We keep getting asked for a two-station gantry spot welder for packs of cylindrical cells. The buyers are small pack assemblers, and their own technicians will install it and keep it running. One operator fills one side while the machine welds the other. Packs are ten 18650 cells, two by five, with 0.2 mm nickel on both faces. I want at least 80 cells per side in one load, and one face of that load welded within two minutes. Each side has to carry 15 kg, packs and whatever holds them. Plan on 60 machines a year.

Both weld points are on the same face of the cell. The pair must turn to any direction on the strip and land within 0.5 mm of where it was taught. Force must be adjustable from 15 to 40 N per electrode, and no weld may fire unless both tips are properly down on the nickel. Expect spatter. Customers will later want packs up to 120 mm tall, with different tooling but the same machine. The person loading must be protected from the side that is working, and there must be an emergency stop.

It has to stand in 1.2 x 1.2 m, services included, under 2.3 m high and below 350 kg, and roll to a new spot when a line is rearranged. It gets single-phase 220 V, 3.6 kW at most, and shop air at 5 bar. We're a normal small machine builder: turning, milling, sheet metal, welding and assembly in house, with outside firms for castings, mouldings, extrusions, forgings, printed parts, circuit boards, springs and finishes, plus the usual automation catalogues.

The designer's answer:

**1. What one load asks of the machine**

Nine packs make 90 cells a side. At 18.5 mm cell pitch, the cell centres of both sides span 432 x 279 mm. I give the head 500 x 400 mm of travel.

One weld needs about 0.65 s of head stroke and 0.2 s of travel, so a face takes 90 x 0.85 = 77 s. The hardest load on the axes is a stop from full speed. Pressing two electrodes down takes only 2 x 40 = 80 N.

**2. Two fixed stations, a moving beam**

- Stations one behind the other lose: the rear one can't be loaded past the front one.
- A table that moves front to back loses: it would carry off the station being loaded.
- So the stations stand side by side, and the beam moves over them.

**3. A fixture that turns over**

The nickel is on both faces, so lid and floor both have 11 mm holes at every cell. The operator screws the lid down and turns the fixture. The inside is 65.8 mm high, for 65.3 mm cells and two sheets. Pockets of 37.4 x 93.3 mm take cells up to 18.6 mm.

The fixture's plates and the guides are phenolic laminate, because metal could short the cells; only the divider's top strip is aluminium. A 16 mm air piston gives 201 mm² x 0.5 MPa = 100 N and pushes the fixture against the divider. It meets the fixture after 3.7 of its 10 mm stroke.

**4. Beam driven from one side**

A second screw would need a second motor kept in step. I use one carriage on the left and a single rail and block on the right, then check the twist.

- Beam and X module are about 21 kg, saddle and head about 9 kg (estimates).
- Stopping from 1 m/s in 10 mm is 1²/(2 x 0.01) = 50 m/s², or 30 x 50 = 1500 N.
- With the head at far right the twist is 50 x (21 x 0.40 + 9 x 0.70) = 735 N m.
- Over guide blocks 63 mm apart, two at each end, that is 5.8 kN a block sideways. The mass lies about 0.11 m above the screw, so tipping adds 1500 x 0.11 / (2 x 0.063) = 1.3 kN. They are rated 11.4 kN.

**5. Screws and motors**

| Axis | Motor, screw lead | Gives, rated / peak | Needs |
|---|---|---|---|
| Y | 750 W, 20 mm | 670 / 2000 N | 1500 N to stop, without rotor and screw |
| X | 400 W, 20 mm | 340 / 1000 N | 9 x 50 = 450 N to stop, without rotor and screw |
| Z | 200 W, 5 mm | 720 / 2100 N | 80 N to weld |
| R | stepper, direct | 0.6 / 1.2 N m | drag of the weld leads, to be tested |

Rated thrust is 2π x torque x 0.9 / lead; on Y, 2π x 2.39 x 0.9 / 0.020 = 676 N. X loses another 5% in its belt. Rotor and screw act like about 12 kg more on Y and 6 kg on X. X then needs 15 x 50 = 750 N, within its peak. Y needs 42 x 50 = 2100 N, just over its peak, so its stop takes about 10.5 mm. The X motor on Y would peak near 1000 N and miss the 1500 N. At 3000 rpm a 20 mm lead gives 1000 mm/s.

In line with its screw, the X motor would cut into the Y cable chain: its underside would lie at z 1011, and the chain's lower run reaches 1017. It therefore sits 90 mm behind the screw, on a toothed belt.

**6. Z by servo, with a brake**

An air cylinder has two fixed ends, and pack height will change. The tips travel from z 817 to 922. A 120 mm pack puts its lid at about 901, so they clear it by 21 mm. The 5 mm ball screw can run back under the head's weight, hence the brake.

The electrodes stand 85 mm ahead of the screw. At peak thrust, 2100 x 85 / 50 = 3.6 kN falls on each of two guide blocks, which bear 5.9 kN at rest; their rating for running is 3.72 kN.

**7. Each electrode on its own spring**

One rigid head would press unevenly on a tilted strip. Each copper holder hangs on two 8 mm plungers in ball bushes, so it can't turn. Laminate bushes insulate it, and tape parts the two poles. R turns ±90°, which covers every direction for a pair of points.

The spring gives 2.47 N/mm. As set, force at firing is 2.47 x (6.5 + 1.5) + 2.1 N of weight = 22 N. A knurled nut changes it by 2 N a turn.

A proximity sensor for each electrode trips after 1.5 mm of lift. The controller fires only if both trip within 2 mm of the taught height. A tip that lands on the lid trips 10.4 mm early, so nothing fires. Its spring still yields: 10.4 + 3 = 13.4 mm, of 14 available.

**8. Welding supply above the head**

In the cabinet, its two 12 mm leads would have to pass both chains. In the Y chain, one layer of nine cables already fills 53.5 of the 57 mm, with two earth wires above it. The supply stands on a shelf over the work, and the leads hang in free loops. Their shortest path is about 512 mm against 476 mm needed at the far corners, an estimate to be tested.

**9. Making 60 a year**

That volume suits stock sections, flat blanks and machined blocks, not dedicated dies or moulds.

- **Frame:** thirteen 40 x 40 x 2 steel tubes, sawn and welded with floor and skins, then powder coated as one.
- **Sheet:** laser-cut, mostly 1.5 mm steel, folded where it needs stiffness. The large sheets' edges are broken by hand.
- **Table:** routed 10 mm aluminium.
- **Modules:** a stock 6063 section, sawn. Rail seat and shoulder are milled in one pass, so the rails lie parallel.
- **Carriages, bearing plates, Z parts, head, window catches:** milled 6061. On each bearing plate, the bearing seat and the face for the motor's mount share a set-up.
- **Spindle:** turned 7075.
- **Fixture and guides:** milled laminate with drilled and tapped holes.
- **Bought:** motors, screws, rails, bearings, electrodes, chains, cylinders, controls and welding supply.

**10. Cables and air**

Breakers, drives and valves sit on a backplate in the cabinet. Cables for X, Z and the head climb a trunk on the back and run through the Y chain; those for Z and the head go on through the X chain. The Y motor's cables come up through the table. Air enters through a filter regulator on the rear.

**11. Assembly and service**

1. Weld and coat the frame; fit feet, castors, table and the wired backplate.
2. Fit stations and clamps.
3. Build the Y module as the datum. Lay the right rail loosely and tighten it as the beam is run along.
4. Add the X module, Z unit, the bench-built head and the X chain.
5. Raise posts and rear wall, then fit the Y motor through its hatch.
6. Fit the Y chain, cables, control box, windows, roof, doors and side panels.

Four screws free each module cover, which draws out endwise for greasing. One set screw frees an electrode. The windows are opened only for service, with the isolator off. Behind a magnetic catch anyone could open them onto the moving head, so two M5 screws shut each one against catches on the front post.

**12. Check against the brief**

| Target | Verdict |
|---|---|
| 80 cells a side | Met: 90 |
| Load one side while the other welds | **Missed** until each side is guarded: there is room to load, but the beam sweeps over both stations. It also needs a second fixture, as one comes with the machine. How a fixture is guided on its outer side is to be worked out first: the open jaw stands 3.7 mm off it |
| One face in 2 min | To be tested: 77 s calculated, which leaves about 0.48 s a weld for settling and the supply's recovery |
| 15 kg a side | To be tested: 300 N on the station plate |
| Any direction | Range met: ±90°. With the holders pointing at the divider, a lead's screw clears the divider's strip by under 1 mm at the nearest cells; to be tested with worn tips. As 1 mm of wear closes that gap, the screw needs a smaller head |
| Within 0.5 mm | **Missed** if the fixture isn't fully home: its sensors lose it only 1 mm off the back stop, and no clamp pushes it there. They need a closer trip point, or the fixture a push to the rear. The axes are to be tested |
| 15 to 40 N | To be tested at the low end, where the leads add their weight: 14 to 40 N calculated at firing. The knurled nuts have thread enough for the top: 2.47 x (14 + 1.5) + 2.1 = 40 N |
| Fires only on nickel | **Missed** in one case: the 2 mm window catches a tip on the lid or over an empty pocket, but not a missing 0.2 mm sheet. Before release the machine needs a sensor that tells the sheet from a bare cell end, which is nickel-plated too. How it tells them is to be worked out: height won't do, as cells of 65 to 65.3 mm fit the fixture. Trip points are to be tested |
| Weld on 0.2 mm nickel | To be tested, with losses in the leads |
| Spatter | Covers, seals and wiper plate fitted; to be tested |
| Packs to 120 mm | Met on travel, with their own fixtures |
| 1.2 x 1.2 m, under 2.3 m | Met with doors and windows shut: about 1.05 x 1.05 m over knob, handle and cord; 2.09 m |
| Below 350 kg | About 280 kg, estimated; to be weighed |
| Rolls | Not shown: the usual rule counts on three of the four castors, 280 / 3 = 93 kg each of 100, on an estimated mass. But on an uneven floor a stiff frame can rest almost wholly on two opposite corners, 280 / 2 = 140 kg each. It needs stronger castors; for 350 kg they must bear 175 kg each |
| 220 V, 3.6 kW | To be tested: the ratings add up to 2000 + 1350 + 240 = 3590 W before losses, and pass the limit with them. The axes stand still during a weld, but the supply may recharge while they move; if the draw is too high, the controller must keep the two apart |
| Air at 5 bar | Met: 100 N a clamp, against about 15 x 9.81 x 0.4 = 59 N to slide a full side |
| Emergency stop | Fitted: quick stop at once, torque off after 0.2 s; to be tested |
| Operator protected | **Missed** |
| 60 a year | Processes suit it; not costed |
| Buyers' technicians install and service it | Open: instructions have to be written, and tried by such a technician |

The open front is the serious shortfall. It isn't interlocked, and a hand can reach the moving head. The machine needs guarding before anyone works at it. A single light curtain across the front would stop the welding at every loading, so each side needs an interlocked guard of its own, also against the beam overhead. How it closes off one station while the beam works over the other is to be worked out. The model still lacks these guards and their interlocks, the second fixture and a guide on each fixture's outer side, the sensor that tells the sheet from a bare cell end, the closer trip point or rearward push for the fixture, the smaller screw heads on the leads and the stronger castors.

Three smaller points remain:

- On X and Y the limit trips 3 mm past the range and a stop takes 10 mm, so it ends in the buffers, met at 12 mm. On Y the stop takes about half a millimetre more.
- The single-sided drive lets the beam twist a little, so it must settle before each weld. In a hard stop at far right the Y carriage's screwed joints are likely to slip: each end takes 735 / 0.063 = 11.7 kN sideways, and where the rib gives no support, eight M4 screws hold about 8 x 7 x 0.15 = 8.4 kN, even in grade 12.9. The guide blocks need support on their free side too, or the axis a softer stop; then this is to be tested.
- The Y riser overlaps the side tube by only 14.5 mm. Apart from the cross brace near its front end, the rest stands on 10 mm plate, whose stiffness is to be tested.

design.py (build123d, millimetres) builds the pieces and their assembly, and ends with product, the parts list, where each made piece names the folder of its shop programs. Part 1 of 6:

FILE: design.py
"""Two-station gantry spot welder for packs of cylindrical cells."""

import functools
import math
from contextlib import contextmanager

from build123d import *


RIGHT, LEFT, BACK, FRONT, UP, DOWN = (1, 0, 0), (-1, 0, 0), (0, 1, 0), (0, -1, 0), (0, 0, 1), (0, 0, -1)
ORIGIN = (0, 0, 0)


def both(half, middle=0):
    return middle - half, middle + half


def row(count, pitch, middle=0):
    return [middle + pitch * (k - (count - 1) / 2) for k in range(count)]


def grid(xs, ys, zs):
    xs, ys, zs = (v if isinstance(v, (list, tuple)) else [v] for v in (xs, ys, zs))
    return [(x, y, z) for x in xs for y in ys for z in zs]


def square(half, z):
    return grid(both(half), both(half), z)


# Metric screws: ISO 261 pitches, ISO 273 clearance holes, ISO 4762 heads, ISO 7040 nuts (across flats, thread, height)
PITCH = {3: 0.5, 4: 0.7, 5: 0.8, 6: 1, 8: 1.25, 12: 1.75, 16: 2}
CLEAR = {3: 3.4, 4: 4.5, 5: 5.5, 6: 6.6, 8: 9}
HEAD = {3: 5.5, 4: 7, 5: 8.5, 6: 10, 8: 13}
NUT = {5: (8, 4.7, 6.2), 6: (10, 5.2, 7), 8: (13, 6.8, 9.2)}
TAPPING, TAPPING_PILOT, CLINCH_HOLE, WASHER_T = 4.2, 3.3, 5.4, 1.6
DOWEL_D, DOWEL_L, DOWEL_PRESS, DOWEL_SUNK = 5, 20, 4.97, 10  # 0.02 to 0.04 tight on an ISO 2338 pin 5 m6
PIN_D, PIN_L, PIN_PRESS, PIN_SUNK = 4, 12, 3.97, 7  # ISO 2338 pin 4 m6
DIAMOND_PLAY, DIAMOND_LAND = 0.03, 1  # the second pin of each pair takes up 0.05 (pin 4) or 0.065 (pin 5) of hole distance each way
SHEET = 1.5
EDGE_BREAK, MITRE_BREAK = 0.3, 0.2  # on both faces of the outer sheets, and round the open tube ends

# Cabinet
WIDTH, DEPTH, CORNER = 1000, 960, 35
TABLE_Z, TABLE_T = 750, 10  # height above the floor
TUBE, TUBE_WALL, TUBE_R = 40, 2, 4
FRAME_LOW, FRAME_TOP = 118, TABLE_Z - TABLE_T
FRAME_H = FRAME_TOP - FRAME_LOW
SILL_Z, LINTEL_Z = FRAME_LOW + TUBE, FRAME_TOP - TUBE
TUBE_Z = (SILL_Z - TUBE / 2, LINTEL_Z + TUBE / 2)
LEG_X, LEG_Y = WIDTH / 2 - SHEET - TUBE / 2, SHEET + 1.5 * TUBE
SIDE_TUBE_L, CROSS_TUBE_L, BRACE_Y = DEPTH - 2 * LEG_Y - TUBE, 940, 300
TABLE_BOLTS, PANEL_SCREWS, SOCKET_HOLE = row(3, 370), both(220), 20  # along the side tubes
PAD, PAD_T, PAD_CUT, FOOT_AT, CASTOR_AT, FOOT_H = (5, 185), 10, 60, 70, 160, 35  # from each corner
BAR_W, BAR_T, UPRIGHT_X, FLOOR_INSET = 40, 6, 260, 32
UPRIGHT_Y = BRACE_Y - BAR_T / 2  # the backplate stands within an arm's reach of the doors
TRAY_X, TRAY_W, TRAY_H, TRAY_Y = -385, 130, 40, (BRACE_Y + 5, DEPTH - 10)
SKIN_RETURN, OPENING_X = 62, 446
DOOR_W, DOOR_H, DOOR_D, DOOR_X = 441, LINTEL_Z - SILL_Z - 4.5, 23, 222.5
PIVOT_X, PIVOT_Y, LOCK_X, RIVET_NUT_D, RIVET_FLANGE = 430, 14, 48, 9, 1.5
DOOR_Z = SILL_Z + RIVET_FLANGE + DOOR_H / 2  # it rides on the lower rivet nut, 1.5 clear of the upper
DOOR_SWING = 2 * math.degrees(math.atan((OPENING_X - PIVOT_X) / PIVOT_Y))
FAN_Y, FAN_HOLES, ISOLATOR_AT, ISOLATOR_HOLES = 225, 52.5, (-360, 175), 24  # on the side panels
GLAND_AT, AIR_INLET_AT = (340, DEPTH, 185), (-210, DEPTH, 675)
REGULATOR_AT, REGULATOR_HOLES, REGULATOR_OUTLET = (-110, DEPTH, AIR_INLET_AT[2]), grid(both(28), -30, 0), (20, 0, 38)
PLUG_AT, INLET_AT, INLET_HALF, INLET_EARS = (160, DEPTH + 12, 33), (GLAND_AT[0], 250, SILL_Z + SHEET), 22, grid(both(32), 0, 0)
CORD_D, CORE_D, FEED_D, BRANCH_D = 12, 5, 9.5, 8  # mains cables: 3 x 4, 1 x 6, 3 x 2.5 and 3 x 1.5 mm2
EARTH_MOUTH, STUD_FLANGE, SERRATED_T = (0, 26, 3), 1.5, 0.7
TABLE_EARTH, SHELF_EARTH, BEAM_EARTH = (-360, 700), (-200, 600), (-250, 805)

# Hood: 40 x 40 profiles with slot 8
PROFILE, SLOT, LIP, SLOT_DEEP, PROFILE_BORE = 40, 8.2, 4.5, 12.2, 6.8
POST_H = 1080
ROOF_Z = TABLE_Z + POST_H
POST_X, POST_Y, INNER_X = WIDTH / 2 - PROFILE / 2, both(DEPTH / 2 - PROFILE / 2, DEPTH / 2), WIDTH / 2 - PROFILE
RAIL_Z, CONNECTOR_SCREW = ROOF_Z - PROFILE / 2, 20
WINDOW_X, WINDOW_T, WINDOW_Y, WINDOW_Z = 487, 5, (44, 909), (755, 1783)
HINGE_X, HINGE_Y, HINGE_Z, HINGE_HOLES, HINGE_BOLTS, HINGE_REACH, WINDOW_SWING = 495.5, 915.5, (1143, 1600), 18, 6, 24, 139.5
CATCH_Z, CATCH_HOLES, CATCH_REACH, CATCH_THREAD = (900, 1640), 18, 20, 12
PULL_Y, PULL_Z, PULL_HOLES = 95, 1260, 120
WALL_Z, WALL_FLANGE, WALL_SCREWS = (TABLE_Z + 1, ROOF_Z - PROFILE - 1), 35, (820, 1100, 1520, 1740)
SHIM_T = 1  # rear wall and control panel stand this far off the frame on each side, and are shimmed to fit
FLANGE_X = INNER_X - SHIM_T
DUCT_X, DUCT_W, DUCT_Y, DUCT_Z, DUCT_H, DUCT_FLANGE, DUCT_FLOOR = -398, 110, 680, 1187, 243, 18, 70
TRUNK_X, TRUNK_W, TRUNK_D, TRUNK_Z = -380, 120, 60, (630, 1520)
TRUNK_RELIEF = 3.5  # at its corners
TRUNK_SCREW_X, TRUNK_SCREW_Z = both(70, TRUNK_X), (645, 1070, 1500)
TRUNK_IN, TRUNK_DUCT, TRUNK_TOP = 674, 1240, 1480  # heights of its three openings
TRUNK_OPENING, DUCT_OPENING, DUCT_OPENING_X, OPENING_R = (108, 36), (66, 30), -401, 6
TOWER_AT, TOWER_D, TOWER_POLE, TOWER_BASE, TOWER_TIER = (406, 85), 50, 68, 52, 43

# Control box
PANEL_Y, SHELF_Z, SHELF_T, SHELF_X = 345, 1440, 8, 423
PANEL_H, PANEL_SIDE, PANEL_FOOT = ROOF_Z - SHELF_Z - 2, 50, 28
PANEL_HANGERS, SHELF_SCREWS, ANGLE_SCREWS, SHELF_EDGE = (PANEL_Y + 16, PANEL_Y + 38), row(4, 266), row(3, 280), 16
ANGLE_L, ANGLE_LEG, ANGLE_T, ANGLE_Y = 660, 40, 3, DEPTH - 28
SCREEN_AT, SCREEN_BEZEL, SCREEN_GLASS = (4, PANEL_Y, 1593), (202, 147), (156, 88)
SCREEN_CUT, SCREEN_DEEP, SCREEN_SCREWS = (192, 138), 30, (85, 40)  # cut-out of a 7 inch panel
STOP_AT, *BUTTON_AT = grid(row(4, 51, 4.5), PANEL_Y, 1490)
WELDER_CUT_X, WELDER_CUT_Z = (178, 360), (1479, 1729)
WELDER_AT, WELDER_W, WELDER_H, WELDER_D, WELDER_FOOT = (273, 365, SHELF_Z), 182, 274, 400, 12
WELDER_FEET, WELDER_POLES = grid(both(70), (45, 360), 0), grid(-55, WELDER_D + 14, (120, 80))
WELDER_SOCKETS = grid((60, 30, 5), WELDER_D, TRUNK_TOP - SHELF_Z)
WELDER_KEYS = [(-39, 125), (-60, 112), (-18, 112), (-39, 99), *[(x, z) for x in row(3, 24, 38) for z in (102, 124)]]
WELD_HOLES, WELD_LEAD, TOWER_HOLE = [(116, 400, SHELF_Z), (88, 430, SHELF_Z)], 12, (438, PANEL_Y, 1802)
LAMP_AT, LAMP_D, LAMP_H, LAMP_HOLES, LAMP_RECESS = (0, 450, SHELF_Z - SHELF_T), 140, 12, 22, 2.5

# Linear modules: u along the axis from the end cap, v across, w up from the seat
MODULE_W, MODULE_H, MODULE_SIDE, MODULE_WALL, MODULE_FLOOR = 120, 80, 60, 3, 8
COVER_EDGE, COVER_RIDGE, COVER_FALL, COVER_T, COVER_SCREWS = 55.5, 32, 8, 2, both(13)
CAP_T, BEARING_PLATE_T, END_SINK = 14, 20, 3.5
END_SCREWS = [(-54, 6), (54, 6), (-57, 54), (57, 54)]
END_PINS = [(-46, 6), (46, 6)]  # they set the screw's bearings true to the rail seats
RAIL_V, SEAT_W, DATUM_W, SCREW_W, FOOT_V = 36.5, 10, 12, 40, both(22)
RAIL_15, RAIL_12 = (15, 15, 11), (12, 8, 10)  # profile rails: width, height, waist
RAIL_PITCH, RAIL_GRIP, GUIDE_W, GUIDE_HOLES, GUIDE_GRIP = 60, 9.7, 34, 13, 25  # size 15 profile rail
WING_L, WING, WING_W, WING_SCREWS, WING_V = 90, (57, 69), (61, 83), both(36), both(63)
CARRIAGE_LEG, CARRIAGE_NECK, CARRIAGE_CROWN, WEB_W = 53, 69, 75, 15
WEB_L, WEB_END, RIB_H = 28, 14.5, 4
RIB_ROOM = 0.3  # one rail's guide blocks lie against the carriage's rib, on X the lower ones; its other face stands clear
RIB_V = (RAIL_V - GUIDE_W / 2 - RIB_ROOM, RAIL_V - GUIDE_W / 2)
# each carriage: length; its guide blocks, their height, their places, and the places of the screws on each
CARRIAGES = {"Y": (125, "Guide block", 28, both(31.5), both(GUIDE_HOLES)), "X": (90, "Short guide block", 24, both(24), (0,))}
NUT_D, NUT_FLANGE, NUT_FLAT, NUT_T, NUT_CIRCLE, LEAD = 32, 53, 38, 10, 42, 20  # 16 x 20 ball nut
NUT_HOLES = [(NUT_CIRCLE / 2 * math.sin(math.radians(a)), NUT_CIRCLE / 2 * math.cos(math.radians(a))) for a in (30, 150, 210, 330)]
BEARINGS = {"7001": (12, 28, 8), "7000": (10, 26, 8), "6000": (10, 26, 8), "608": (8, 22, 7)}  # ISO 15
PAIR, BEARING_LIP, RETAINER_D, RETAINER_T, RETAINER_HOLES, SPACER_L, JOURNAL_L = 16, 23.5, 48, 3, 13.5, 4, 28
NIP = 0.3  # a bearing pair stands so far out of its seat, so that the retainer clamps it
SPACER_OVER, SPACER_PLAY, SENSOR_NOSE, HOME_IN = 4.5, 0.1, 12.5, 16
# Past each end of X and Y the limit is on from 3 to 13, the buffers are met at 12 and metal at 22; a stop from 1000 mm/s takes 10.
LIMIT_OVER, OVERTRAVEL = 3, 22
BUFFER_D, BUFFER_L, BUFFER_SUNK, BUFFER_RECESS, BUFFER_W = 16, 16, 6, 19, 50
SERVO_80, SERVO_60 = (80, 70, 90, 19, 35), (60, 50, 70, 14, 30)  # flange, pilot, bolt circle, shaft, shaft length
SERVO_80_HOLES, SERVO_60_HOLES, SERVO_FLANGE = SERVO_80[2] / math.sqrt(8), SERVO_60[2] / math.sqrt(8), 8
Y_MOTOR_L, X_MOTOR_L, Z_MOTOR_L = 65, 85, 97
Y_ENCODER_W, Y_ENCODER_L = 64, 27  # its cover reaches through the hatch into the trunk
ROTOR_AT, Y_ROTOR_L, X_ROTOR_L, Z_ROTOR_L, R_ROTOR = 13, 44, 40, 20, (29, 28)
COUPLING_L, COUPLING_SCREWS, Z_COUPLING_L, Z_COUPLING_SCREWS, Z_JOURNAL_L = 34, both(10), 26, both(8), 22
Y_HUB, Z_HUB, R_HUB, PULLEY_HUB = (39, 4, 14), (34, 3, 12), (32, 3, 10.5), (36, 4, 12.5)  # clamp hubs: outside, screw, its offset

# Y axis
Y_AT, Y_RANGE, Y_FEET = (-403, 234, 885), (-370, 30), row(3, 238, 246)
Y_CARRIAGE = OVERTRAVEL + CARRIAGES["Y"][0] / 2 - Y_RANGE[0]
Y_LENGTH = Y_CARRIAGE + Y_RANGE[1] + CARRIAGES["Y"][0] / 2 + OVERTRAVEL
Y_MOUNT_L, HATCH_W, HATCH_Z = 69, 88, (875, 969)  # the motor is drawn out through a hatch under the trunk
RISER_W, RISER_U, RISER_FOOT_W, RISER_FOOT_T, PILLAR_T = 110, (-12, 576), 140, 10, 40
PILLAR_H, PILLAR_BOLTS, PILLAR_SCREWS = Y_AT[2] - TABLE_Z - RISER_FOOT_T, both(35), (30, 95)
RISER_BOLTS, RISER_HOLES = grid((12, 400, 556), both(63), 0), (130, 534)  # holes for the sensor leads
Y_CABLE_HOLE = (Y_AT[0], 890)
SUPPORT_X, SUPPORT_Y, SUPPORT_H, GUARD_SCREWS, GUARD_Z, GUARD_TOP = 436, (256, 843), 150, (273, 566, 826), (905, 962), 986
SUPPORT_RAIL_Y = 262

# X axis
BEAM_Z, BEAM_T, BEAM_X, BEAM_Y = Y_AT[2] + WING_W[1], 12, (-474, 455), (635, 835)
BEAM_TOP, CARRIAGE_Y = BEAM_Z + BEAM_T, Y_AT[1] + Y_CARRIAGE
X_AT, X_RANGE, X_FEET = (367, 695, 1041), (-16, 484), row(4, 185, 300)
X_CARRIAGE = OVERTRAVEL + CARRIAGES["X"][0] / 2 + X_RANGE[1]
X_LENGTH = X_CARRIAGE - X_RANGE[0] + CARRIAGES["X"][0] / 2 + OVERTRAVEL
BACK_T, BACK_X, BACK_BOLTS = 15, (-267, 367), row(5, 135, 65)
BELT_CENTRES, BELT_W, PULLEY_D, PULLEY_TEETH, PULLEY_AT = 90, 9, 30.7, 20, 12  # HTD 5M
PULLEY_HUB_L, PULLEY_SCREW = 10, 4.5
CASE_W, CASE_D, MOTOR_PLATE_T, CASE_SCREWS = (-125, 40), 49, 8, (-45, 0)

# Cable chains: the pins of the end brackets
LINK_PITCH, LINK_W, LINK_H, LINK_INSIDE, CHAIN_R, LINK_SWING = 46, 74, 36, 57, 55, (-3, 52)
CHAIN_SEAT, CHAIN_HOLE, CHAIN_HOLES = 19, 36, both(18)
CHAIN_CABLE, CHAIN_EARTH, EARTH_LIFT = 5.5, 4, 4.75  # the earth wires, 4 mm2, lie in a second layer
CHAIN_TOP, CHAIN_LOW = DUCT_Z - CHAIN_SEAT, BEAM_TOP + CHAIN_SEAT
Y_CHAIN_PINS, Y_LINKS = (690, 690), 14
X_CHAIN_PINS, X_LINKS, X_CHAIN_Y = (-135, 90), 11, 770

# Z axis: about its screw
HEAD_X, HEAD_Y, Z_SCREW_Y, Z_RANGE, Z_LEAD = X_AT[0] - X_CARRIAGE, 450, 535, (-33, 72), 5  # range for packs 50 to 140 high
SADDLE_Y, SADDLE_Z = (67, 77), (969, 1135)
BRACKET_T, BRACKET_X, BRACKET_SCREWS, BRACKET_FOOT = 2, (-43, 52), grid(both(34), SADDLE_Y[1], 1124), 1112
BRACKET_HOLE, BRACKET_HOLE_D = (-24, X_CHAIN_Y + 9 - Z_SCREW_Y, DUCT_Z + BRACKET_T), 28  # for the Z motor's leads
Z_W, Z_BASE_Y, Z_BASE_Z, Z_FOOT_T, Z_MOUNT_L = 60, (45, SADDLE_Y[0]), (931, 1094), 10, 50
Z_CHANNEL_W, Z_SEAT_Y, Z_FORK_W = 30, 55, 34  # the rail lies in a channel whose floor runs on through the bearing plate
Z_BASE_BOLTS, Z_BASE_SINK = grid(both(22.5), Z_BASE_Y[0], (1000, 1060)), 11.5
Z_END_SCREWS, Z_END_PINS = grid(both(23.5), 50.5, 0), grid(both(23.5), 61, 0)
Z_RAIL_L, Z_RAIL_Z, Z_RAIL_HOLES = 220, 1042, row(9, 25)  # size 12 miniature rail
Z_SIDE_ROOM = 0.3  # rail and guide blocks lie against the left wall of their slots; the right wall stands clear
Z_GUIDES, Z_GUIDE_W, Z_GUIDE_H, Z_GUIDE_HOLES, Z_GUIDE_SINK = both(25, 1019), 27, 13, 10, 5.5
SLIDE_Y, SLIDE_Z, SLIDE_SHOULDER, ARM_W, ARM_Z = (32, 44), (971, 1062), 1012, 62, (982, 1015)
ARM_BOLTS, ARM_GRIP, Z_NUT_HOLES = grid(both(19), SLIDE_Y[0], 999), 24, 32 / math.sqrt(8)
ARM_PINS, ARM_FRONT = grid(both(25), SLIDE_Y[0], 990), HEAD_Y + Z_W / 2 - Z_SCREW_Y
FLAG_Z, FLAG_H, FLAG_SCREWS, Z_SENSOR_X, Z_SENSOR_HOLE, R_SENSOR_HOLE = 1021.5, 4, grid(-ARM_W / 2, (-3, 12), 1009), -34, 7, 16
Z_LIMIT_OVER = 1  # the buffers are met at 4 and metal at 7; a stop from 250 mm/s takes 1
Z_SENSORS = [FLAG_Z + at for at in (Z_RANGE[0] - FLAG_H / 2 - Z_LIMIT_OVER, 55, Z_RANGE[1] + FLAG_H / 2 + Z_LIMIT_OVER)]
SADDLE_BOX, BEAM_BOX, BOX_HOLES = (-25, SADDLE_Y[1] + BRACKET_T, 1158), (-40, X_AT[1] + BACK_T, 1072), 20
BOX_PORTS = grid(15, row(3, 10), (7, 16))
LEAD_X, CLIP_Z, CLIP_HOLE = 37.5, 1148, 14
TIE_AT, TIE_WAY, TIE_W = (68, 90, 1222), (-5, -2, -2), 3.6  # the tie rides on the weld leads, whose slack hangs behind the Z motor

# Head: about the R axis
R_RANGE, R_STOP, R_STOP_Y, R_STOP_Z, R_STOP_SUNK = (-90, 90), 100, 41.5, 974, 14  # pins in the flange meet one under the arm
R_STOP_ANGLES = both(R_STOP + math.degrees(math.asin(5 / R_STOP_Y)), 90)
R_SENSOR_AT = (-Z_W / 2, 0, 983)
VANE_T, VANE_R, VANE_ANGLES, VANE_SCREW_R, VANE_SCREW_ANGLES = 3, (28, 38), (180, 285), 33, (212, 270)
HOUSING_Z, HOUSING_NOTCH, HOUSING_BOLTS = (985, 1057), 17, grid(both(24), 0, (990, 1008))
NEMA_23, NEMA_HOLES, NEMA_PILOT, STEPPER_L, ENCODER_L = 56.4, 47.14 / 2, 38.1, 56, 19
FLANGE_D, FLANGE_Z, SPIGOT = 76, (968, 978.5), 10
BODY_D, BODY_Z, BODY_FLAT, BODY_BOLTS, BODY_GRIP = 64, (899, 968), 27, both(21), 31
PLUNGER_X, PLUNGER_Y, PLUNGER_D, PLUNGER_Z = 12, both(9), 8, (882, 947)  # two to each electrode
FOLLOW_UP = 14  # a tip that misses its hole and lands on the lid still rides on its spring
BALL_BUSH_D, BALL_BUSH_L, COLLAR_D, COLLAR_T, COLLAR_BORE = 15, 45, 12, 4, 4.1
WIPER_W, WIPER_L, WIPER_T, WIPER_SCREWS = 38, 32, 3, grid(0, both(8), 0)
FIRING_LIFT = 1.5  # the weld fires when a stop collar's upper edge has risen to its sensor
FIRING_EDGE = 1  # the sensor switches on with that edge so far under its axis; at rest the collar lies below its face
FIRING_Z = PLUNGER_Z[1] + COLLAR_T + FIRING_LIFT + FIRING_EDGE
SPRING_X, SPRING_Z, SPRING_RECESS, CHANNEL_X, CHANNEL_W = 27, 881, 1, 20.5, 14
SPRING_D, SPRING_WIRE, SPRING_COILS, SPRING_FITTED, SPRING_FREE = 9, 1.2, 18, 51, 57.5  # 2.5 N a mm
STUD_L = 65
SEAT_D, SEAT_L, SEAT_CHAMFER = 12, 4, 0.4
SEAT_RANGE = (-7, 3)  # the spring's seat sets the force at firing from 40 to 15 N, 2 N a turn; as drawn 22 N
SEAT_Z = SPRING_Z + SPRING_FITTED
CHANNEL_TOP = SEAT_Z + 2 * SEAT_L + SEAT_RANGE[1]
HOLDER_X, HOLDER_W, HOLDER_NOSE, HOLDER_TAPER, HOLDER_Z, HOLDER_SINK, TAPE_T = (0.5, 40), 32, 20, (19, 30), (864, 880), 7, 0.2
TIP_Z, TIP_X, TIP_D, TIP_L, ELECTRODE_D, ELECTRODE_L, ELECTRODE_SCREW_X = 850, 2.1, 1.5, 5, 3, 30, 3.5
ELECTRODE_X = 2.75  # the shanks clear the lid's holes by 1.25 a side
BUSH_D, BUSH_NECK, BUSH_BORE, BUSH_L, BUSH_FLANGE, BUSH_T = 6.5, 6.4, 4.2, 4, 10, 2

# Stations: about the divider, from the top of the plate
STATION_X, STATION_W, STATION_Y, STATION_T, STATION_CUT = 45, 740, (38, 538), 10, 15
STATION_SCREWS = grid(both(330), 520, 0)
STOP_Y, STOP_W, STOP_T, STOP_H, LEDGE_W, LEDGE_T, STOP_SCREWS = 455, 564, 15, 60, 60, 10, row(4, 170)
DIVIDER_W, DIVIDER_H, DIVIDER_NOSE, STRIP_Y, STRIP_T, DIVIDER_SCREWS = 40, 86.8, 164, 189, 4, row(3, 106, 323)
DIVIDER_STRIP_T = 3  # a fixture that comes in aside passes 1 under it, and meets the lead-in
JAW_X, JAW_Y, JAW_L, JAW_T, JAW_Z, JAW_STROKE = 264, 299, 278, 18, (1, 81), 10
JAW_BOLTS, JAW_SCREWS = grid(0, both(10), 16), both(100)
CYLINDER_X, CYLINDER_W, CYLINDER_H, CYLINDER_BOLTS, CYLINDER_PORTS = (36, 103), 56, 32, grid(85, both(18), 0), (50, 68)
START_X, START_Y, START_W, START_L, START_H, START_LID = 341, 114, 58, 85, 24, 11
START_BOLTS, START_SCREWS, START_GLAND = grid(0, both(26), 0), grid(both(24), both(37.5), 0), (0, START_L / 2, 14)
GROOVE_Y, GROOVE_W, REED_X, REED_LEAD_X = 8, 4, (42, 64), 60
TABLE_HOLE = (STATION_X, 700)

# Fixture
FIXTURE_X, FIXTURE_W, FIXTURE_L, FIXTURE_T, END_T = 140.3, 240, 364, 10, 20
CELL_D, CELL_L, NICKEL_T, CELL_H = 18.4, 65, 0.2, 65.8  # the inside takes 18650 cells up to 18.6 x 65.3 between two nickel sheets
SIDE_H, SIDE_WINDOW_Z, POCKET_PLAY, POCKET_R = CELL_H - FIXTURE_T, (18, 44), 0.2, 9
FIXTURE_Y, JAW_GAP = STOP_Y - FIXTURE_L / 2, round(JAW_X - FIXTURE_X - FIXTURE_W / 2, 1)  # a loaded jaw stalls on the fixture
FIXTURE_OUT, LID_LIFT = 300, 20  # until each is free
CELL_PITCH, WELD_HOLE = 18.5, 11
PACKS, CELLS = grid(row(3, 66.5), row(3, 102.5), 0), grid(row(2, CELL_PITCH), row(5, CELL_PITCH), 0)
LID_SCREWS, END_BOLTS, SIDE_BOLTS, NEST_BOLTS, UPPER_NEST_BOLTS = both(87), both(100), row(2, 200), grid(both(33), both(51), 0), both(135)
LID_PIN_X, LID_PIN_SUNK, LID_PIN_LAND, LID_PIN_PROUD, INSERT_L = 60, 12, 2.5, 5, 6
HANDLE_HOLES, HANDLE_Z, NOTCH_W, NOTCH_H = 48, 35, 70, 16
# Each fixture sensor faces the head of a screw in the fixture's end, either way up, and loses it 1 mm off the back stop.
FIXTURE_SENSORS = grid(both(FIXTURE_X - (FIXTURE_W - FIXTURE_T) / 2), STOP_Y + STOP_T, FIXTURE_T + CELL_H / 2)

# Backplate: x to the right, y up from the duct's middle, z out of the plate
PLATE_T, PLATE_X, PLATE_Y, PLATE_Z, PLATE_BOLTS = 2, 420, (-200, 240), 410, (-188, 215)
WIREWAY_X, WIREWAY, WIREWAY_PITCH, WIREWAY_SCREWS = (-330, 410), 80, 20, grid(row(3, 340, 40), 0, 0)
ROW_Y, DIN_Y, DIN_L, DIN_SCREWS = 80, -125, 800, row(3, 380)
# each unit: middle, width, depth, columns of terminals
RAIL_UNITS = {"Controller": (-260, 160, 85, 7), "Control terminals": (-140, 70, 72, 3), "Safety relay": (-60, 67, 110, 3),
              "Power supply": (10, 60, 115, 2), "Supply breaker": (60, 18, 76, 1), "Welder breaker": (80, 18, 76, 1), "Drive breaker": (110, 36, 76, 2),
              "Contactor 2": (160, 54, 90, 3), "Contactor 1": (220, 54, 90, 3), "Mains terminals": (300, 100, 72, 5), "Breaker": (370, 36, 76, 2)}
PLATE_UNITS = {"Valve block": (-300, 56, 72, 1), "Stepper drive": (40, 56, 90, 3), "Mains filter": (130, 56, 72, 2),
               "Z drive": (220, 60, 135, 3), "X drive": (300, 60, 135, 3), "Y drive": (380, 60, 170, 3)}
UNIT_H, UNIT_EARS, TERMINAL_Z, TERMINAL_DEEP = 140, (-8, 148), (20, 34, 48, 62), 4
VALVE_SUPPLY, VALVE_PORTS = (PLATE_UNITS["Valve block"][1] / 2, 100, 25), grid(both(12), UNIT_H, (30, 55))
PRESSURE_AT, PRESSURE_D, PRESSURE_L, PRESSURE_LEAD = (VALVE_SUPPLY[0], 40, 48), 22, 40, 32
BOARD_AT, BOARD, BOARD_HOLES, BOARD_TERMINALS = (-90, 115, 6), (140, 64, 1.6), grid(both(65), both(26), 0), row(6, WIREWAY_PITCH)


# ---------------------------------------------------------------- features
PIECES, MAKERS, FEATURES = {}, {}, []


def piece(entry, name=None):
    """Lists a piece under its function's name, and keeps the base sketch, holes, pockets and threads that it is built with."""
    def listed(make):
        @functools.cache
        def once():
            FEATURES.clear()
            shape = make()
            once.features = list(FEATURES)
            return shape
        once.title = name or make.__name__[5:].replace("_", " ").capitalize()
        once.entry = entry if "bought" in entry else {"folder": make.__name__[5:], **entry}
        PIECES[once.title], MAKERS[once.title] = once.entry, once
        return once
    return listed


def made(material, finish):
    return piece({"material": material, "finish": finish})


def bought(what, material=None, finish=None, grams=None, **more):
    return piece({k: v for k, v in dict(bought=what, material=material, finish=finish, grams=grams, **more).items() if v})


def toward(at, way, distance):
    return tuple(Vector(at) + Vector(way) * distance)


def shifted(points, x=0, y=0, z=0):
    return [(p[0] + x, p[1] + y, p[2] + z) for p in points]


def polar(radius, angle, z=0):
    return radius * math.cos(math.radians(angle)), radius * math.sin(math.radians(angle)), z


def facing(at, way, x=None):
    return Plane(origin=at, z_dir=way, x_dir=x).location


def outline(corners):
    """A sketch through (x, y) or (x, y, radius) corners."""
    area = sum(a[0] * b[1] - a[1] * b[0] for a, b in zip(corners, corners[1:] + corners[:1]))
    with BuildSketch() as sketch:
        Polygon(*[c[:2] for c in corners[::1 if area > 0 else -1]], align=None)
        for x, y, radius in (c for c in corners if len(c) == 3):
            fillet(sketch.vertices().sort_by_distance((x, y, 0))[0], radius)
    return sketch.sketch


def symmetric(half):
    return half + [(-c[0], *c[1:]) for c in reversed(half)]


def prism(sketch, axis, span, mode=Mode.ADD):
    """Extrudes a sketch in (y, z), (x, z) or (x, y) along X, Y or Z."""
    plane, way = {"X": (Plane.YZ, RIGHT), "Y": (Plane.XZ, BACK), "Z": (Plane.XY, UP)}[axis]
    face = Pos(toward(ORIGIN, way, min(span))) * plane.location * sketch
    extrude(face, abs(span[1] - span[0]), dir=way, mode=mode)
    if not FEATURES:
        FEATURES.append(dict(kind="base", face=face, axis=axis))


def block(x, y, z, r=0, axis="Z", mode=Mode.ADD):
    """A box between three pairs of limits; r rounds the edges that run along the axis."""
    a, b, span = {"X": (y, z, x), "Y": (x, z, y), "Z": (x, y, z)}[axis]
    with BuildSketch() as sketch, Locations((sum(a) / 2, sum(b) / 2)):
        if r:
            RectangleRounded(abs(a[1] - a[0]), abs(b[1] - b[0]), r)
        else:
            Rectangle(abs(a[1] - a[0]), abs(b[1] - b[0]))
    prism(sketch.sketch, axis, span, mode)


def cut(x, y, z, r=0, axis="Z"):
    block(x, y, z, r, axis, Mode.SUBTRACT)


def pocket(x, y, z, way, r=0):
    """A milled pocket, step or window; the cutter comes in along way."""
    cut(x, y, z, r, "XYZ"[[abs(v) for v in way].index(1)])
    FEATURES.append(dict(kind="pocket", box=(x, y, z), way=way, r=r))


def boss(points, way, d, length, mode=Mode.ADD):
    with Locations(*[facing(p, way) for p in points]):
        Cylinder(d / 2, length, align=(Align.CENTER, Align.CENTER, Align.MIN), mode=mode)


def opening(points, way, d, length):
    boss(points, way, d, length, Mode.SUBTRACT)


def hexagon(flats, span, mode=Mode.ADD):
    with BuildSketch() as sketch:
        RegularPolygon(flats / 2, 6, major_radius=False)
    prism(sketch.sketch, "Z", span, mode)


def turned(corners):
    """Revolves (diameter, z) corners about z."""
    revolve(Plane.XZ.location * outline([(c[0] / 2, *c[1:]) for c in corners]), Axis.Z)


def drilled(points, way, d, depth, through=True, kind="drill"):
    opening(points, way, d, depth)
    FEATURES.extend(dict(kind=kind, at=p, way=way, d=d, depth=depth, through=through) for p in points)


def reamed(points, way, d, depth, through=True):
    drilled(points, way, d, depth, through, "ream")
    if not through:
        opening(points, way, round(d - 0.2, 1), depth + 1)


def pin_seats(points, way):
    reamed(points, way, PIN_PRESS, PIN_SUNK, False)
    opening(points, way, PIN_PRESS, PIN_SUNK + 1)  # the reamer's run-out


def pin_holes(points, way):
    reamed(points, way, PIN_D, PIN_L - PIN_SUNK + 0.5, False)


def sunk(points, way, d, bore):
    with Locations(*[facing(p, way) for p in points]):
        Cone(d / 2, bore / 2, (d - bore) / 2, align=(Align.CENTER, Align.CENTER, Align.MIN), mode=Mode.SUBTRACT)


def bored(at, way, d, depth, through=False):
    """A seat for a bearing, nut or pilot, with its lead-in."""
    drilled([at], way, d, depth, through, "bore")
    sunk([at], way, d + 1, d)


def thread(at, way, d, pitch, length, male=False):
    FEATURES.append({"kind": "thread", "male": male, "d": d, "pitch": pitch, "from": at, "to": toward(at, way, length)})


def tapped(points, way, m, depth, through=False, pitch=None):
    pitch = pitch or PITCH[m]
    opening(points, way, m, depth)
    if not through:
        opening(points, way, round(m - pitch, 1), depth + 3 * pitch)
    for p in points:
        FEATURES.append(dict(kind="tap", at=p, way=way, d=m, pitch=pitch, depth=depth, through=through))
        thread(p, way, m, pitch, depth)


def counterbored(points, way, m, depth, sink=None):
    drilled(points, way, CLEAR[m], depth)
    drilled(points, way, HEAD[m] + 1, sink or m + 0.5, False, "counterbore")


def lead_in(points, way, d, bore):
    """Countersinks the holes that were drilled last."""
    sunk(points, way, d, bore)
    for hole in FEATURES[-len(points):]:
        hole["sink"] = d


def countersunk(points, way, m, depth):
    drilled(points, way, CLEAR[m], depth)
    lead_in(points, way, 2.24 * m, CLEAR[m])  # ISO 10642


def folded(line, axis, span, t=SHEET, r=None):
    """Sheet bent at right angles along a line of corners; the metal lies to the left of the line."""
    r = r or t
    ways = [(Vector(b) - Vector(a)).normalized() for a, b in zip(line, line[1:])]
    near, far = [], []
    for p, before, after in zip(line, [Vector()] + ways, ways + [Vector()]):
        q = (p[0] - t * (before.Y + after.Y), p[1] + t * (before.X + after.X))
        turn = before.cross(after).Z
        near.append((*p, r + t * (turn > 0)) if turn else p)
        far.append((*q, r + t * (turn < 0)) if turn else q)
    prism(outline(near + far[::-1]), axis, span)


def cut_edges(sheet):
    """Both edges of a sheet's rim, slots and cut-outs; its round holes are covered."""
    sides = [face for face in sheet.faces() if face.area > SHEET * face.outer_wire().length / 2]
    wires = [face.outer_wire() for face in sides] + [wire for face in sides for wire in face.inner_wires() if len(wire.edges()) > 1]
    borders = [edge for wire in wires for edge in wire.edges()]
    return [edge for edge in borders if borders.count(edge) == 1]


def deburr(blank):
    """The laser cuts the blank square; its edges are broken by hand, as it is too large for the tumbler."""
    FEATURES.append(dict(kind="blank", part=blank))
    chamfer(cut_edges(blank), EDGE_BREAK)


def slot_outline():
    """Slot 8 in the upper face of a profile."""
    top = PROFILE / 2
    return outline(symmetric([(SLOT / 2, top), (SLOT / 2, top - LIP), (10, top - LIP), (10, top - LIP - 3), (5.3, top - SLOT_DEEP)]))


def profile_section():
    with BuildSketch() as section:
        RectangleRounded(PROFILE, PROFILE, 2)
        with PolarLocations(0, 4):
            add(slot_outline(), mode=Mode.SUBTRACT)
        with GridLocations(30, 30, 2, 2):
            RectangleRounded(5.5, 5.5, 1, mode=Mode.SUBTRACT)
        Circle(PROFILE_BORE / 2, mode=Mode.SUBTRACT)
    return section.sketch


def tube_section():
    with BuildSketch() as section:
        RectangleRounded(TUBE, TUBE, TUBE_R)
        RectangleRounded(TUBE - 2 * TUBE_WALL, TUBE - 2 * TUBE_WALL, TUBE_R - TUBE_WALL, mode=Mode.SUBTRACT)
    return section.sketch


def rail_holes(module_length):
    return row(int((module_length - 15) // RAIL_PITCH) + 1, RAIL_PITCH, module_length / 2)


def nut_seat(axis):
    """From the middle of a carriage to the face that its ball nut is bolted on."""
    return CARRIAGES[axis][0] / 2 - WEB_END


def sensor_places(nut, travel):
    """Two limits and home, 1 mm under the ball nut's flange."""
    edge = NUT_T / 2 + LIMIT_OVER
    return grid([nut + NUT_T / 2 + at for at in (travel[0] - edge, travel[1] - HOME_IN, travel[1] + edge)], 0, 0)


Y_SENSORS = sensor_places(Y_CARRIAGE + nut_seat("Y"), Y_RANGE)
X_SENSORS = sensor_places(X_CARRIAGE + nut_seat("X"), (-X_RANGE[1], -X_RANGE[0]))
STEEL, DC01, ALUMINIUM, EXTRUDED, PHENOLIC = "mild steel S235", "steel DC01", "aluminium 6061-T6", "aluminium 6063-T6", "phenolic laminate"
GREY, SILVER, BLACK, ORANGE, EARTH = "#b4b7b2 paint", "anodised aluminium", "black anodised", "#c8501e plastic", "green plastic"


# ---------------------------------------------------------------- cabinet
@made(STEEL, GREY)
def make_leg():
    with BuildPart() as leg:
        prism(tube_section(), "Z", (0, FRAME_H))
    return leg.part


@made(STEEL, GREY)
def make_side_tube():
    with BuildPart() as tube:
        prism(tube_section(), "Y", both(SIDE_TUBE_L / 2))
        drilled(grid(0, TABLE_BOLTS, TUBE / 2), DOWN, CLEAR[8], TUBE_WALL)
        drilled(grid(0, TABLE_BOLTS, -TUBE / 2), UP, SOCKET_HOLE, TUBE_WALL)  # the nuts bear on the upper wall
        drilled(grid(TUBE / 2, PANEL_SCREWS, 0), LEFT, TAPPING_PILOT, TUBE_WALL)
    return tube.part


@made(STEEL, GREY)
def make_cross_tube():  # mitred to clear the round corners
    with BuildPart() as tube:
        prism(tube_section(), "X", both(WIDTH / 2))
        plan = symmetric([(CROSS_TUBE_L / 2 - TUBE, -TUBE), (CROSS_TUBE_L / 2 + TUBE, TUBE)])
        prism(outline(plan), "Z", both(TUBE), Mode.INTERSECT)
        drilled(grid(both(PIVOT_X), PIVOT_Y - SHEET - TUBE / 2, TUBE / 2), DOWN, RIVET_NUT_D, TUBE_WALL)
        left, *_, right = tube.faces().sort_by(lambda face: face.normal_at().X if face.geom_type == GeomType.PLANE else 0)
        fillet(left.edges() + right.edges(), MITRE_BREAK)  # by hand, after the saw
    return tube.part


@made(STEEL, GREY)
def make_brace():  # under the stations
    with BuildPart() as brace:
        prism(tube_section(), "X", both(LEG_X - TUBE / 2))
    return brace.part


@made(STEEL, GREY)
def make_foot_pad():
    near, far = PAD
    with BuildPart() as pad:
        prism(outline([(near, PAD_CUT), (PAD_CUT, near), (far, near), (far, far, 20), (near, far)]), "Z", (-PAD_T, 0))
        tapped([(FOOT_AT, FOOT_AT, 0)], DOWN, 16, PAD_T, True)
        tapped([(CASTOR_AT, CASTOR_AT, 0)], DOWN, 12, PAD_T, True)
    return pad.part


@made(DC01, GREY)
def make_cabinet_floor():
    with BuildPart() as floor:
        block(both(LEG_X), both(DEPTH / 2 - FLOOR_INSET), (0, SHEET))
        for x, y, _ in grid(both(LEG_X), both(DEPTH / 2 - LEG_Y + TUBE / 2), 0):
            cut(both(TUBE / 2 + 4, x), both(TUBE + 4, y), (0, SHEET), 3)
        opening(shifted(INLET_EARS, INLET_AT[0], INLET_AT[1] - DEPTH / 2), UP, TAPPING_PILOT, SHEET)
    return floor.part


@made(DC01, GREY)
def make_cable_tray():  # from the backplate to the trunk
    with BuildPart() as tray:
        folded(symmetric([(-TRAY_W / 2, 0), (-TRAY_W / 2, -TRAY_H)]), "Y", TRAY_Y)
    return tray.part


@made(STEEL, GREY)
def make_mullion():  # stops both doors and takes their lock cams
    with BuildPart() as bar:
        block(both(BAR_W / 2), (0, BAR_T), (0, LINTEL_Z - SILL_Z))
    return bar.part


@made(STEEL, GREY)
def make_upright():  # carries the backplate
    with BuildPart() as bar:
        block(both(BAR_W / 2), (0, BAR_T), (SILL_Z + SHEET - PLATE_Z, LINTEL_Z - PLATE_Z))
        tapped(grid(0, 0, PLATE_BOLTS), BACK, 6, BAR_T, True)
    return bar.part


def skin():
    folded(symmetric([(WIDTH / 2, SKIN_RETURN), (WIDTH / 2, 0)])[::-1], "Z", (0, FRAME_H), r=CORNER - SHEET)


@made(DC01, GREY)
def make_front_skin():
    with BuildPart() as front:
        skin()
        cut(both(OPENING_X), (0, SHEET), (TUBE, FRAME_H - TUBE), 1, "Y")
        deburr(front.part)
    return front.part


def cable_opening(x, z, size):
    cut(both(size[0] / 2, x), both(SHEET), both(size[1] / 2, z), OPENING_R, "Y")


SKIN_NUTS = grid(TRUNK_SCREW_X, DEPTH - SHEET, TRUNK_SCREW_Z[0]) + shifted([(x, -SHEET, y) for x, y, _ in REGULATOR_HOLES], *REGULATOR_AT)


@made(DC01, GREY)
def make_rear_skin():  # stands turned half round
    with BuildPart() as rear:
        skin()
        cable_opening(-TRUNK_X, TRUNK_IN - FRAME_LOW, TRUNK_OPENING)
        opening([(-x, 0, z - FRAME_LOW) for x, _, z in SKIN_NUTS], BACK, CLINCH_HOLE, SHEET)
        opening([(-GLAND_AT[0], 0, GLAND_AT[2] - FRAME_LOW)], BACK, 20.3, SHEET)
        opening([(-AIR_INLET_AT[0], 0, AIR_INLET_AT[2] - FRAME_LOW)], BACK, 16.3, SHEET)
        deburr(rear.part)
    return rear.part


def fan_place(s):
    return s * (FAN_Y - DEPTH / 2)


def side_panel(s):
    """Flat, with a fan's grille beside the backplate."""
    with BuildSketch() as flat:
        RectangleRounded(DEPTH - 2 * SKIN_RETURN - 2, FRAME_H - 1, 2)
        for y in row(11, 10):
            with Locations((fan_place(s), y)):
                SlotOverall(2 * round(math.sqrt(56 ** 2 - y ** 2)), 6, mode=Mode.SUBTRACT)
    prism(flat.sketch, "Z", (0, SHEET))
    opening(shifted(square(FAN_HOLES, 0), fan_place(s)) + grid(PANEL_SCREWS, both((FRAME_H - TUBE) / 2), 0), UP, CLEAR[4], SHEET)


@made(DC01, GREY)
def make_left_panel():
    with BuildPart() as panel:
        side_panel(-1)
        deburr(panel.part)
    return panel.part


@made(DC01, GREY)
def make_right_panel():
    with BuildPart() as panel:
        side_panel(1)
        opening([(*ISOLATOR_AT, 0)], UP, 12, SHEET)
        opening(shifted(square(ISOLATOR_HOLES, 0), *ISOLATOR_AT), UP, CLEAR[4], SHEET)
        deburr(panel.part)
    return panel.part


@made(DC01, GREY)
def make_door():
    x, z = DOOR_W / 2, DOOR_H / 2
    with BuildPart() as door:
        folded([(-x, DOOR_D), (-x, 0), (x, 0), (x, DOOR_D)], "Z", both(z - 2 * SHEET))
        folded([(DOOR_D, z), (0, z), (0, -z), (DOOR_D, -z)], "X", both(x - 2 * SHEET))
        opening([(PIVOT_X - DOOR_X, PIVOT_Y, -z)], UP, 8.4, DOOR_H)
        opening([(LOCK_X - DOOR_X, 0, 0)], BACK, 19.3, SHEET)
    return door.part


def table_holes():
    return [(*TABLE_HOLE, 0), (*Y_CABLE_HOLE, 0)] + shifted(grid(0, RISER_HOLES, 0), *Y_AT[:2])

@made(ALUMINIUM, BLACK)
def make_table():
    with BuildPart() as table:
        block(both(WIDTH / 2), (0, DEPTH), (-TABLE_T, 0), CORNER)
        countersunk(shifted(grid(both(LEG_X), TABLE_BOLTS, 0), y=DEPTH / 2), DOWN, 8, TABLE_T)
        drilled(grid(both(POST_X), POST_Y, 0) + grid(SUPPORT_X, SUPPORT_Y, 0), DOWN, CLEAR[8], TABLE_T)
        drilled(table_holes(), DOWN, 40, TABLE_T, kind="circle")
        tapped([(Y_AT[0] + v, Y_AT[1] + u, 0) for u, v, _ in RISER_BOLTS] + shifted(STATION_SCREWS, STATION_X) + [(*TABLE_EARTH, 0)], DOWN, 6,
               TABLE_T, True)
        tapped(shifted(cylinder_bolts(), STATION_X), DOWN, 5, TABLE_T, True)
        tapped(shifted(start_bolts(), STATION_X), DOWN, 4, TABLE_T, True)
    return table.part


@made("galvanised steel DX51D", "zinc steel")
def make_backplate():
    with BuildPart() as plate:
        block(both(PLATE_X), PLATE_Y, (-PLATE_T, 0), 5)
        opening(grid(both(UPRIGHT_X), PLATE_BOLTS, 0), DOWN, CLEAR[6], PLATE_T)
        ears = shifted(grid([x for x, *_ in PLATE_UNITS.values()], UNIT_EARS, 0), y=ROW_Y)
        opening(ears + WIREWAY_SCREWS + grid(DIN_SCREWS, DIN_Y, 0), DOWN, TAPPING_PILOT, PLATE_T)
        opening(shifted(BOARD_HOLES, *BOARD_AT[:2]), DOWN, 4.2, PLATE_T)
    return plate.part


@made("FR4", "green plastic")
def make_output_board():
    with BuildPart() as board:
        block(both(BOARD[0] / 2), both(BOARD[1] / 2), (0, BOARD[2]))
        opening(BOARD_HOLES, UP, 3.2, BOARD[2])
    return board.part


# ---------------------------------------------------------------- hood and control box
def post_section():
    h = PROFILE / 2
    with BuildSketch() as section:
        add(outline([(-h, -h, CORNER), (h, -h), (h, h, 2), (-h, h)]))
        with PolarLocations(0, 2, -90, 180):
            add(slot_outline(), mode=Mode.SUBTRACT)
        with Locations((15, 15), (15, -15), (-15, 15)):
            RectangleRounded(5.5, 5.5, 1, mode=Mode.SUBTRACT)
        with Locations((3, -12), (-12, 3)):
            Circle(4, mode=Mode.SUBTRACT)
        Circle(PROFILE_BORE / 2, mode=Mode.SUBTRACT)
    return section.sketch


@made(EXTRUDED, SILVER)
def make_post():
    with BuildPart() as post:
        prism(post_section(), "Z", (0, POST_H))
        tapped([ORIGIN], UP, 8, 20)
        tapped([(0, 0, POST_H)], DOWN, 8, 20)
    return post.part


@made(EXTRUDED, SILVER)
def make_cross_rail():
    with BuildPart() as rail:
        prism(profile_section(), "X", both(INNER_X))
    return rail.part


@made(EXTRUDED, SILVER)
def make_side_rail():
    with BuildPart() as rail:
        prism(profile_section(), "X", both(DEPTH / 2 - PROFILE))
    return rail.part


@made(DC01, GREY)
def make_roof():
    with BuildPart() as roof:
        block(both(WIDTH / 2), (0, DEPTH), (0, SHEET), CORNER)
        opening(grid(both(POST_X), POST_Y, 0), UP, CLEAR[8], SHEET)
        opening(grid(0, POST_Y, 0) + grid(both(POST_X), DEPTH / 2, 0), UP, CLEAR[5], SHEET)
        opening([(*TOWER_AT, 0)], UP, 20.3, SHEET)
        deburr(roof.part)
    return roof.part


@made("acrylic", "#f08a00 clear")
def make_window():
    with BuildPart() as window:
        block((0, WINDOW_T), WINDOW_Y, (0, WINDOW_Z[1] - WINDOW_Z[0]), 3, "X")
        hinges = [p for z in HINGE_Z for p in grid(0, HINGE_Y - HINGE_REACH, both(HINGE_HOLES, z))]
        closing = grid(0, PROFILE + CATCH_REACH, CATCH_Z)
        opening(shifted(hinges + closing + grid(0, PULL_Y, both(PULL_HOLES, PULL_Z)), z=-WINDOW_Z[0]), RIGHT, 6, WINDOW_T)
    return window.part


@made(ALUMINIUM, BLACK)
def make_catch():  # on the front post: each window is screwed shut on two of them
    face = WINDOW_X - POST_X
    with BuildPart() as catch:
        block((-14, face), both(25), (-28, 0))
        for s in (-1, 1):
            pocket((-14, face), (s * 10, s * 25), (-28, -3), UP)
        drilled(grid(0, both(CATCH_HOLES), 0), DOWN, CLEAR[5], 3)
        tapped([(face, 0, -CATCH_REACH)], LEFT, 5, CATCH_THREAD)
    return catch.part


@made(DC01, GREY)
def make_rear_wall():
    with BuildPart() as wall:
        folded(symmetric([(FLANGE_X, -WALL_FLANGE), (FLANGE_X, 0)]), "Z", WALL_Z)
        opening(grid(-INNER_X, -PROFILE / 2, WALL_SCREWS), RIGHT, CLEAR[5], 2 * INNER_X)
        opening(grid(TRUNK_SCREW_X, 0, TRUNK_SCREW_Z[1:]), FRONT, CLINCH_HOLE, SHEET)
        cable_opening(DUCT_OPENING_X, TRUNK_DUCT, DUCT_OPENING)
        cable_opening(TRUNK_X, TRUNK_TOP, TRUNK_OPENING)
        cut(both(HATCH_W / 2, Y_AT[0]), (-SHEET, 0), HATCH_Z, 3, "Y")
        deburr(wall.part)
    return wall.part


@made(DC01, GREY)
def make_duct_side():
    y = (DEPTH - DUCT_Y) / 2 - SHEET
    with BuildPart() as side:
        folded([(DUCT_FLANGE, y), (0, y), (0, -y), (DUCT_FLANGE, -y)], "Z", (2 * SHEET, DUCT_H))
    return side.part


@made(DC01, GREY)
def make_duct_front():  # its floor carries the Y chain's fixed end
    with BuildPart() as front:
        folded([(0, DUCT_H), (0, 0), (DUCT_FLOOR, 0)], "X", both(DUCT_W / 2))
        opening(shifted(grid(CHAIN_HOLES, CHAIN_HOLE, 0), Y_AT[0] - DUCT_X, Y_CHAIN_PINS[0] - DUCT_Y), UP, CLEAR[5], SHEET)
    return front.part


@made(DC01, GREY)
def make_trunk():
    x, (low, top) = TRUNK_W / 2, TRUNK_Z
    with BuildPart() as trunk:
        folded(symmetric([(x + 20, SHEET), (x, SHEET), (x, TRUNK_D)]), "Z", (low + TRUNK_RELIEF, top - TRUNK_RELIEF))
        folded([(1, low), (TRUNK_D, low), (TRUNK_D, top), (1, top)], "X", both(x - TRUNK_RELIEF))
        opening(shifted(grid(TRUNK_SCREW_X, 0, TRUNK_SCREW_Z), -TRUNK_X), BACK, CLEAR[4], SHEET)
        deburr(trunk.part)
    return trunk.part


@made(DC01, GREY)
def make_shelf_angle():
    with BuildPart() as angle:
        folded([(0, -ANGLE_LEG), (0, 0), (-ANGLE_LEG, 0)], "X", both(ANGLE_L / 2), ANGLE_T)
        opening(grid(ANGLE_SCREWS, ANGLE_Y - DEPTH + SHEET, 0), DOWN, CLEAR[5], ANGLE_T)
    return angle.part


@made(ALUMINIUM, SILVER)
def make_shelf():
    with BuildPart() as shelf:
        block(both(SHELF_X), (PANEL_Y, DEPTH - 8), (-SHELF_T, 0), 2)
        drilled([(*LAMP_AT[:2], 0)], DOWN, 20, SHELF_T, kind="circle")
        tapped(shifted(WELD_HOLES, z=-SHELF_Z), DOWN, 20, SHELF_T, True, pitch=1.5)
        tapped([(*SHELF_EARTH, 0)], DOWN, 6, SHELF_T, True)
        drilled(shifted(WELDER_FEET, *WELDER_AT[:2]), DOWN, CLEAR[6], SHELF_T)
        tapped(grid(SHELF_SCREWS, PANEL_Y + SHELF_EDGE, 0) + grid(ANGLE_SCREWS, ANGLE_Y, 0), DOWN, 5, SHELF_T, True)
        tapped(grid(both(LAMP_HOLES, LAMP_AT[0]), LAMP_AT[1], 0), DOWN, 4, SHELF_T, True)
    return shelf.part


@made(DC01, GREY)
def make_control_panel():
    def on_panel(points):
        return shifted(points, 0, -PANEL_Y, -SHELF_Z)
    with BuildPart() as panel:
        folded(symmetric([(FLANGE_X, PANEL_SIDE), (FLANGE_X, 0)])[::-1], "Z", (2 * SHEET, PANEL_H - 2 * SHEET))
        folded([(12, PANEL_H), (0, PANEL_H), (0, 0), (PANEL_FOOT, 0)], "X", both(FLANGE_X - 2 * SHEET))
        cut(both(SCREEN_CUT[0] / 2, SCREEN_AT[0]), (0, SHEET), both(SCREEN_CUT[1] / 2, SCREEN_AT[2] - SHELF_Z), 1, "Y")
        cut(WELDER_CUT_X, (0, SHEET), [z - SHELF_Z for z in WELDER_CUT_Z], 1, "Y")
        opening(on_panel([STOP_AT]), BACK, 22.3, SHEET)  # IEC 60947-5-1, 22 mm
        opening(on_panel(BUTTON_AT + [TOWER_HOLE]), BACK, 16.3, SHEET)
        opening(on_panel(grid(-INNER_X, PANEL_HANGERS, RAIL_Z)), RIGHT, CLEAR[5], 2 * INNER_X)
        opening(grid(SHELF_SCREWS, SHELF_EDGE, 0), UP, CLEAR[5], SHEET)
    return panel.part


# ---------------------------------------------------------------- linear modules
def module_section(stock=0):
    """A stock profile for 120 mm modules, like its cover. Each rail's seat and datum shoulder are milled in one pass."""
    out, wall, seat, datum = MODULE_W / 2, MODULE_W / 2 - MODULE_WALL, SEAT_W + stock, RAIL_V + RAIL_15[0] / 2 - stock
    return outline(symmetric([(out, 0, 1), (out, MODULE_SIDE, 1), (wall - 3, MODULE_SIDE, 0.5), (wall - 3, 49), (wall, 46), (wall, DATUM_W),
                              (datum, DATUM_W), (datum, seat), (RAIL_V - 9, seat), (RAIL_V - 9, MODULE_FLOOR)]))


def module_body(length, feet, sensors):
    prism(module_section(), "X", (0, length))
    tapped(grid(rail_holes(length), both(RAIL_V), SEAT_W), DOWN, 4, SEAT_W, True)
    drilled(grid(feet, FOOT_V, MODULE_FLOOR), DOWN, CLEAR[6], MODULE_FLOOR)
    tapped(shifted(sensors, z=MODULE_FLOOR), DOWN, 8, MODULE_FLOOR, True, pitch=1)
    tapped([(0, *at) for at in END_SCREWS], RIGHT, 3, 12)
    tapped([(length, *at) for at in END_SCREWS], LEFT, 3, 12)
    pin_seats([(0, *at) for at in END_PINS], RIGHT)
    pin_seats([(length, *at) for at in END_PINS], LEFT)


@made(EXTRUDED, SILVER)
def make_y_body():
    with BuildPart() as body:
        module_body(Y_LENGTH, Y_FEET, Y_SENSORS)
    return body.part


@made(EXTRUDED, SILVER)
def make_x_body():
    with BuildPart() as body:
        module_body(X_LENGTH, X_FEET, X_SENSORS)
    return body.part


def cover_line(w):
    return [(COVER_EDGE, w - COVER_FALL), (COVER_RIDGE, w)]


def cover_screws(length):
    return grid((-CAP_T / 2, length + BEARING_PLATE_T / 2), COVER_SCREWS, MODULE_H)


def cover_section():
    edge, ridge = cover_line(MODULE_H)
    return outline(symmetric(cover_line(MODULE_H - COVER_T)[::-1] + [edge, (COVER_RIDGE + 0.5, MODULE_H - 0.4), ridge]))


def module_cover(length):
    """With its four screws out it is drawn out endwise, to grease screw and rails."""
    prism(cover_section(), "X", (-CAP_T, length + BEARING_PLATE_T))
    drilled(cover_screws(length), DOWN, CLEAR[4], COVER_T)


@made(EXTRUDED, SILVER)
def make_y_cover():
    with BuildPart() as cover:
        module_cover(Y_LENGTH)
    return cover.part


@made(EXTRUDED, SILVER)
def make_x_cover():
    with BuildPart() as cover:
        module_cover(X_LENGTH)
    return cover.part


def end_plate(span):
    prism(outline(symmetric([(MODULE_W / 2, 0, 2), (MODULE_W / 2, MODULE_SIDE)] + cover_line(MODULE_H - COVER_T))), "X", span)
    drilled([(span[1], *at) for at in END_SCREWS], LEFT, CLEAR[3], span[1] - span[0])
    tapped(grid(sum(span) / 2, COVER_SCREWS, MODULE_H - COVER_T), DOWN, 4, 10)


@made(ALUMINIUM, SILVER)
def make_end_cap():
    with BuildPart() as cap:
        end_plate((-CAP_T, 0))
        bored((0, 0, SCREW_W), LEFT, BEARINGS["6000"][1], CAP_T - 2)  # the floating bearing slides here
        pin_holes([(0, *at) for at in END_PINS], LEFT)
        drilled(grid(0, both(RAIL_V), BUFFER_W), LEFT, BUFFER_RECESS, BUFFER_SUNK, False, "circle")
    return cap.part


def bearing_seat(at, way, outside, screws, through):
    """Seat of a bearing pair, with its lip and the retainer's screws."""
    drilled([at], way, RETAINER_D + 2, NIP, False, "circle")
    bored(toward(at, way, NIP), way, outside, PAIR - NIP)
    drilled([at], way, BEARING_LIP, through, kind="circle")
    tapped([toward(p, way, NIP) for p in screws], way, 3, 8)


@made(ALUMINIUM, SILVER)
def make_bearing_plate():
    t = BEARING_PLATE_T
    with BuildPart() as plate:
        end_plate((0, t))
        bearing_seat((t, 0, SCREW_W), LEFT, BEARINGS["7001"][1], grid(t, both(RETAINER_HOLES), both(RETAINER_HOLES, SCREW_W)), t)
        tapped(grid(t, both(SERVO_80_HOLES), both(SERVO_80_HOLES, SCREW_W)), LEFT, 5, 15)
        reamed([(t, *at) for at in END_PINS], LEFT, PIN_D, t)
        drilled(grid(0, both(RAIL_V), BUFFER_W), RIGHT, BUFFER_RECESS, BUFFER_SUNK, False, "circle")
        for v, w in END_SCREWS:  # the screw heads lie below the motor's seat
            pocket((t - END_SINK, t), both(7, v + math.copysign(3.5, v)), both(3.5, w), LEFT, 3.2)
    return plate.part
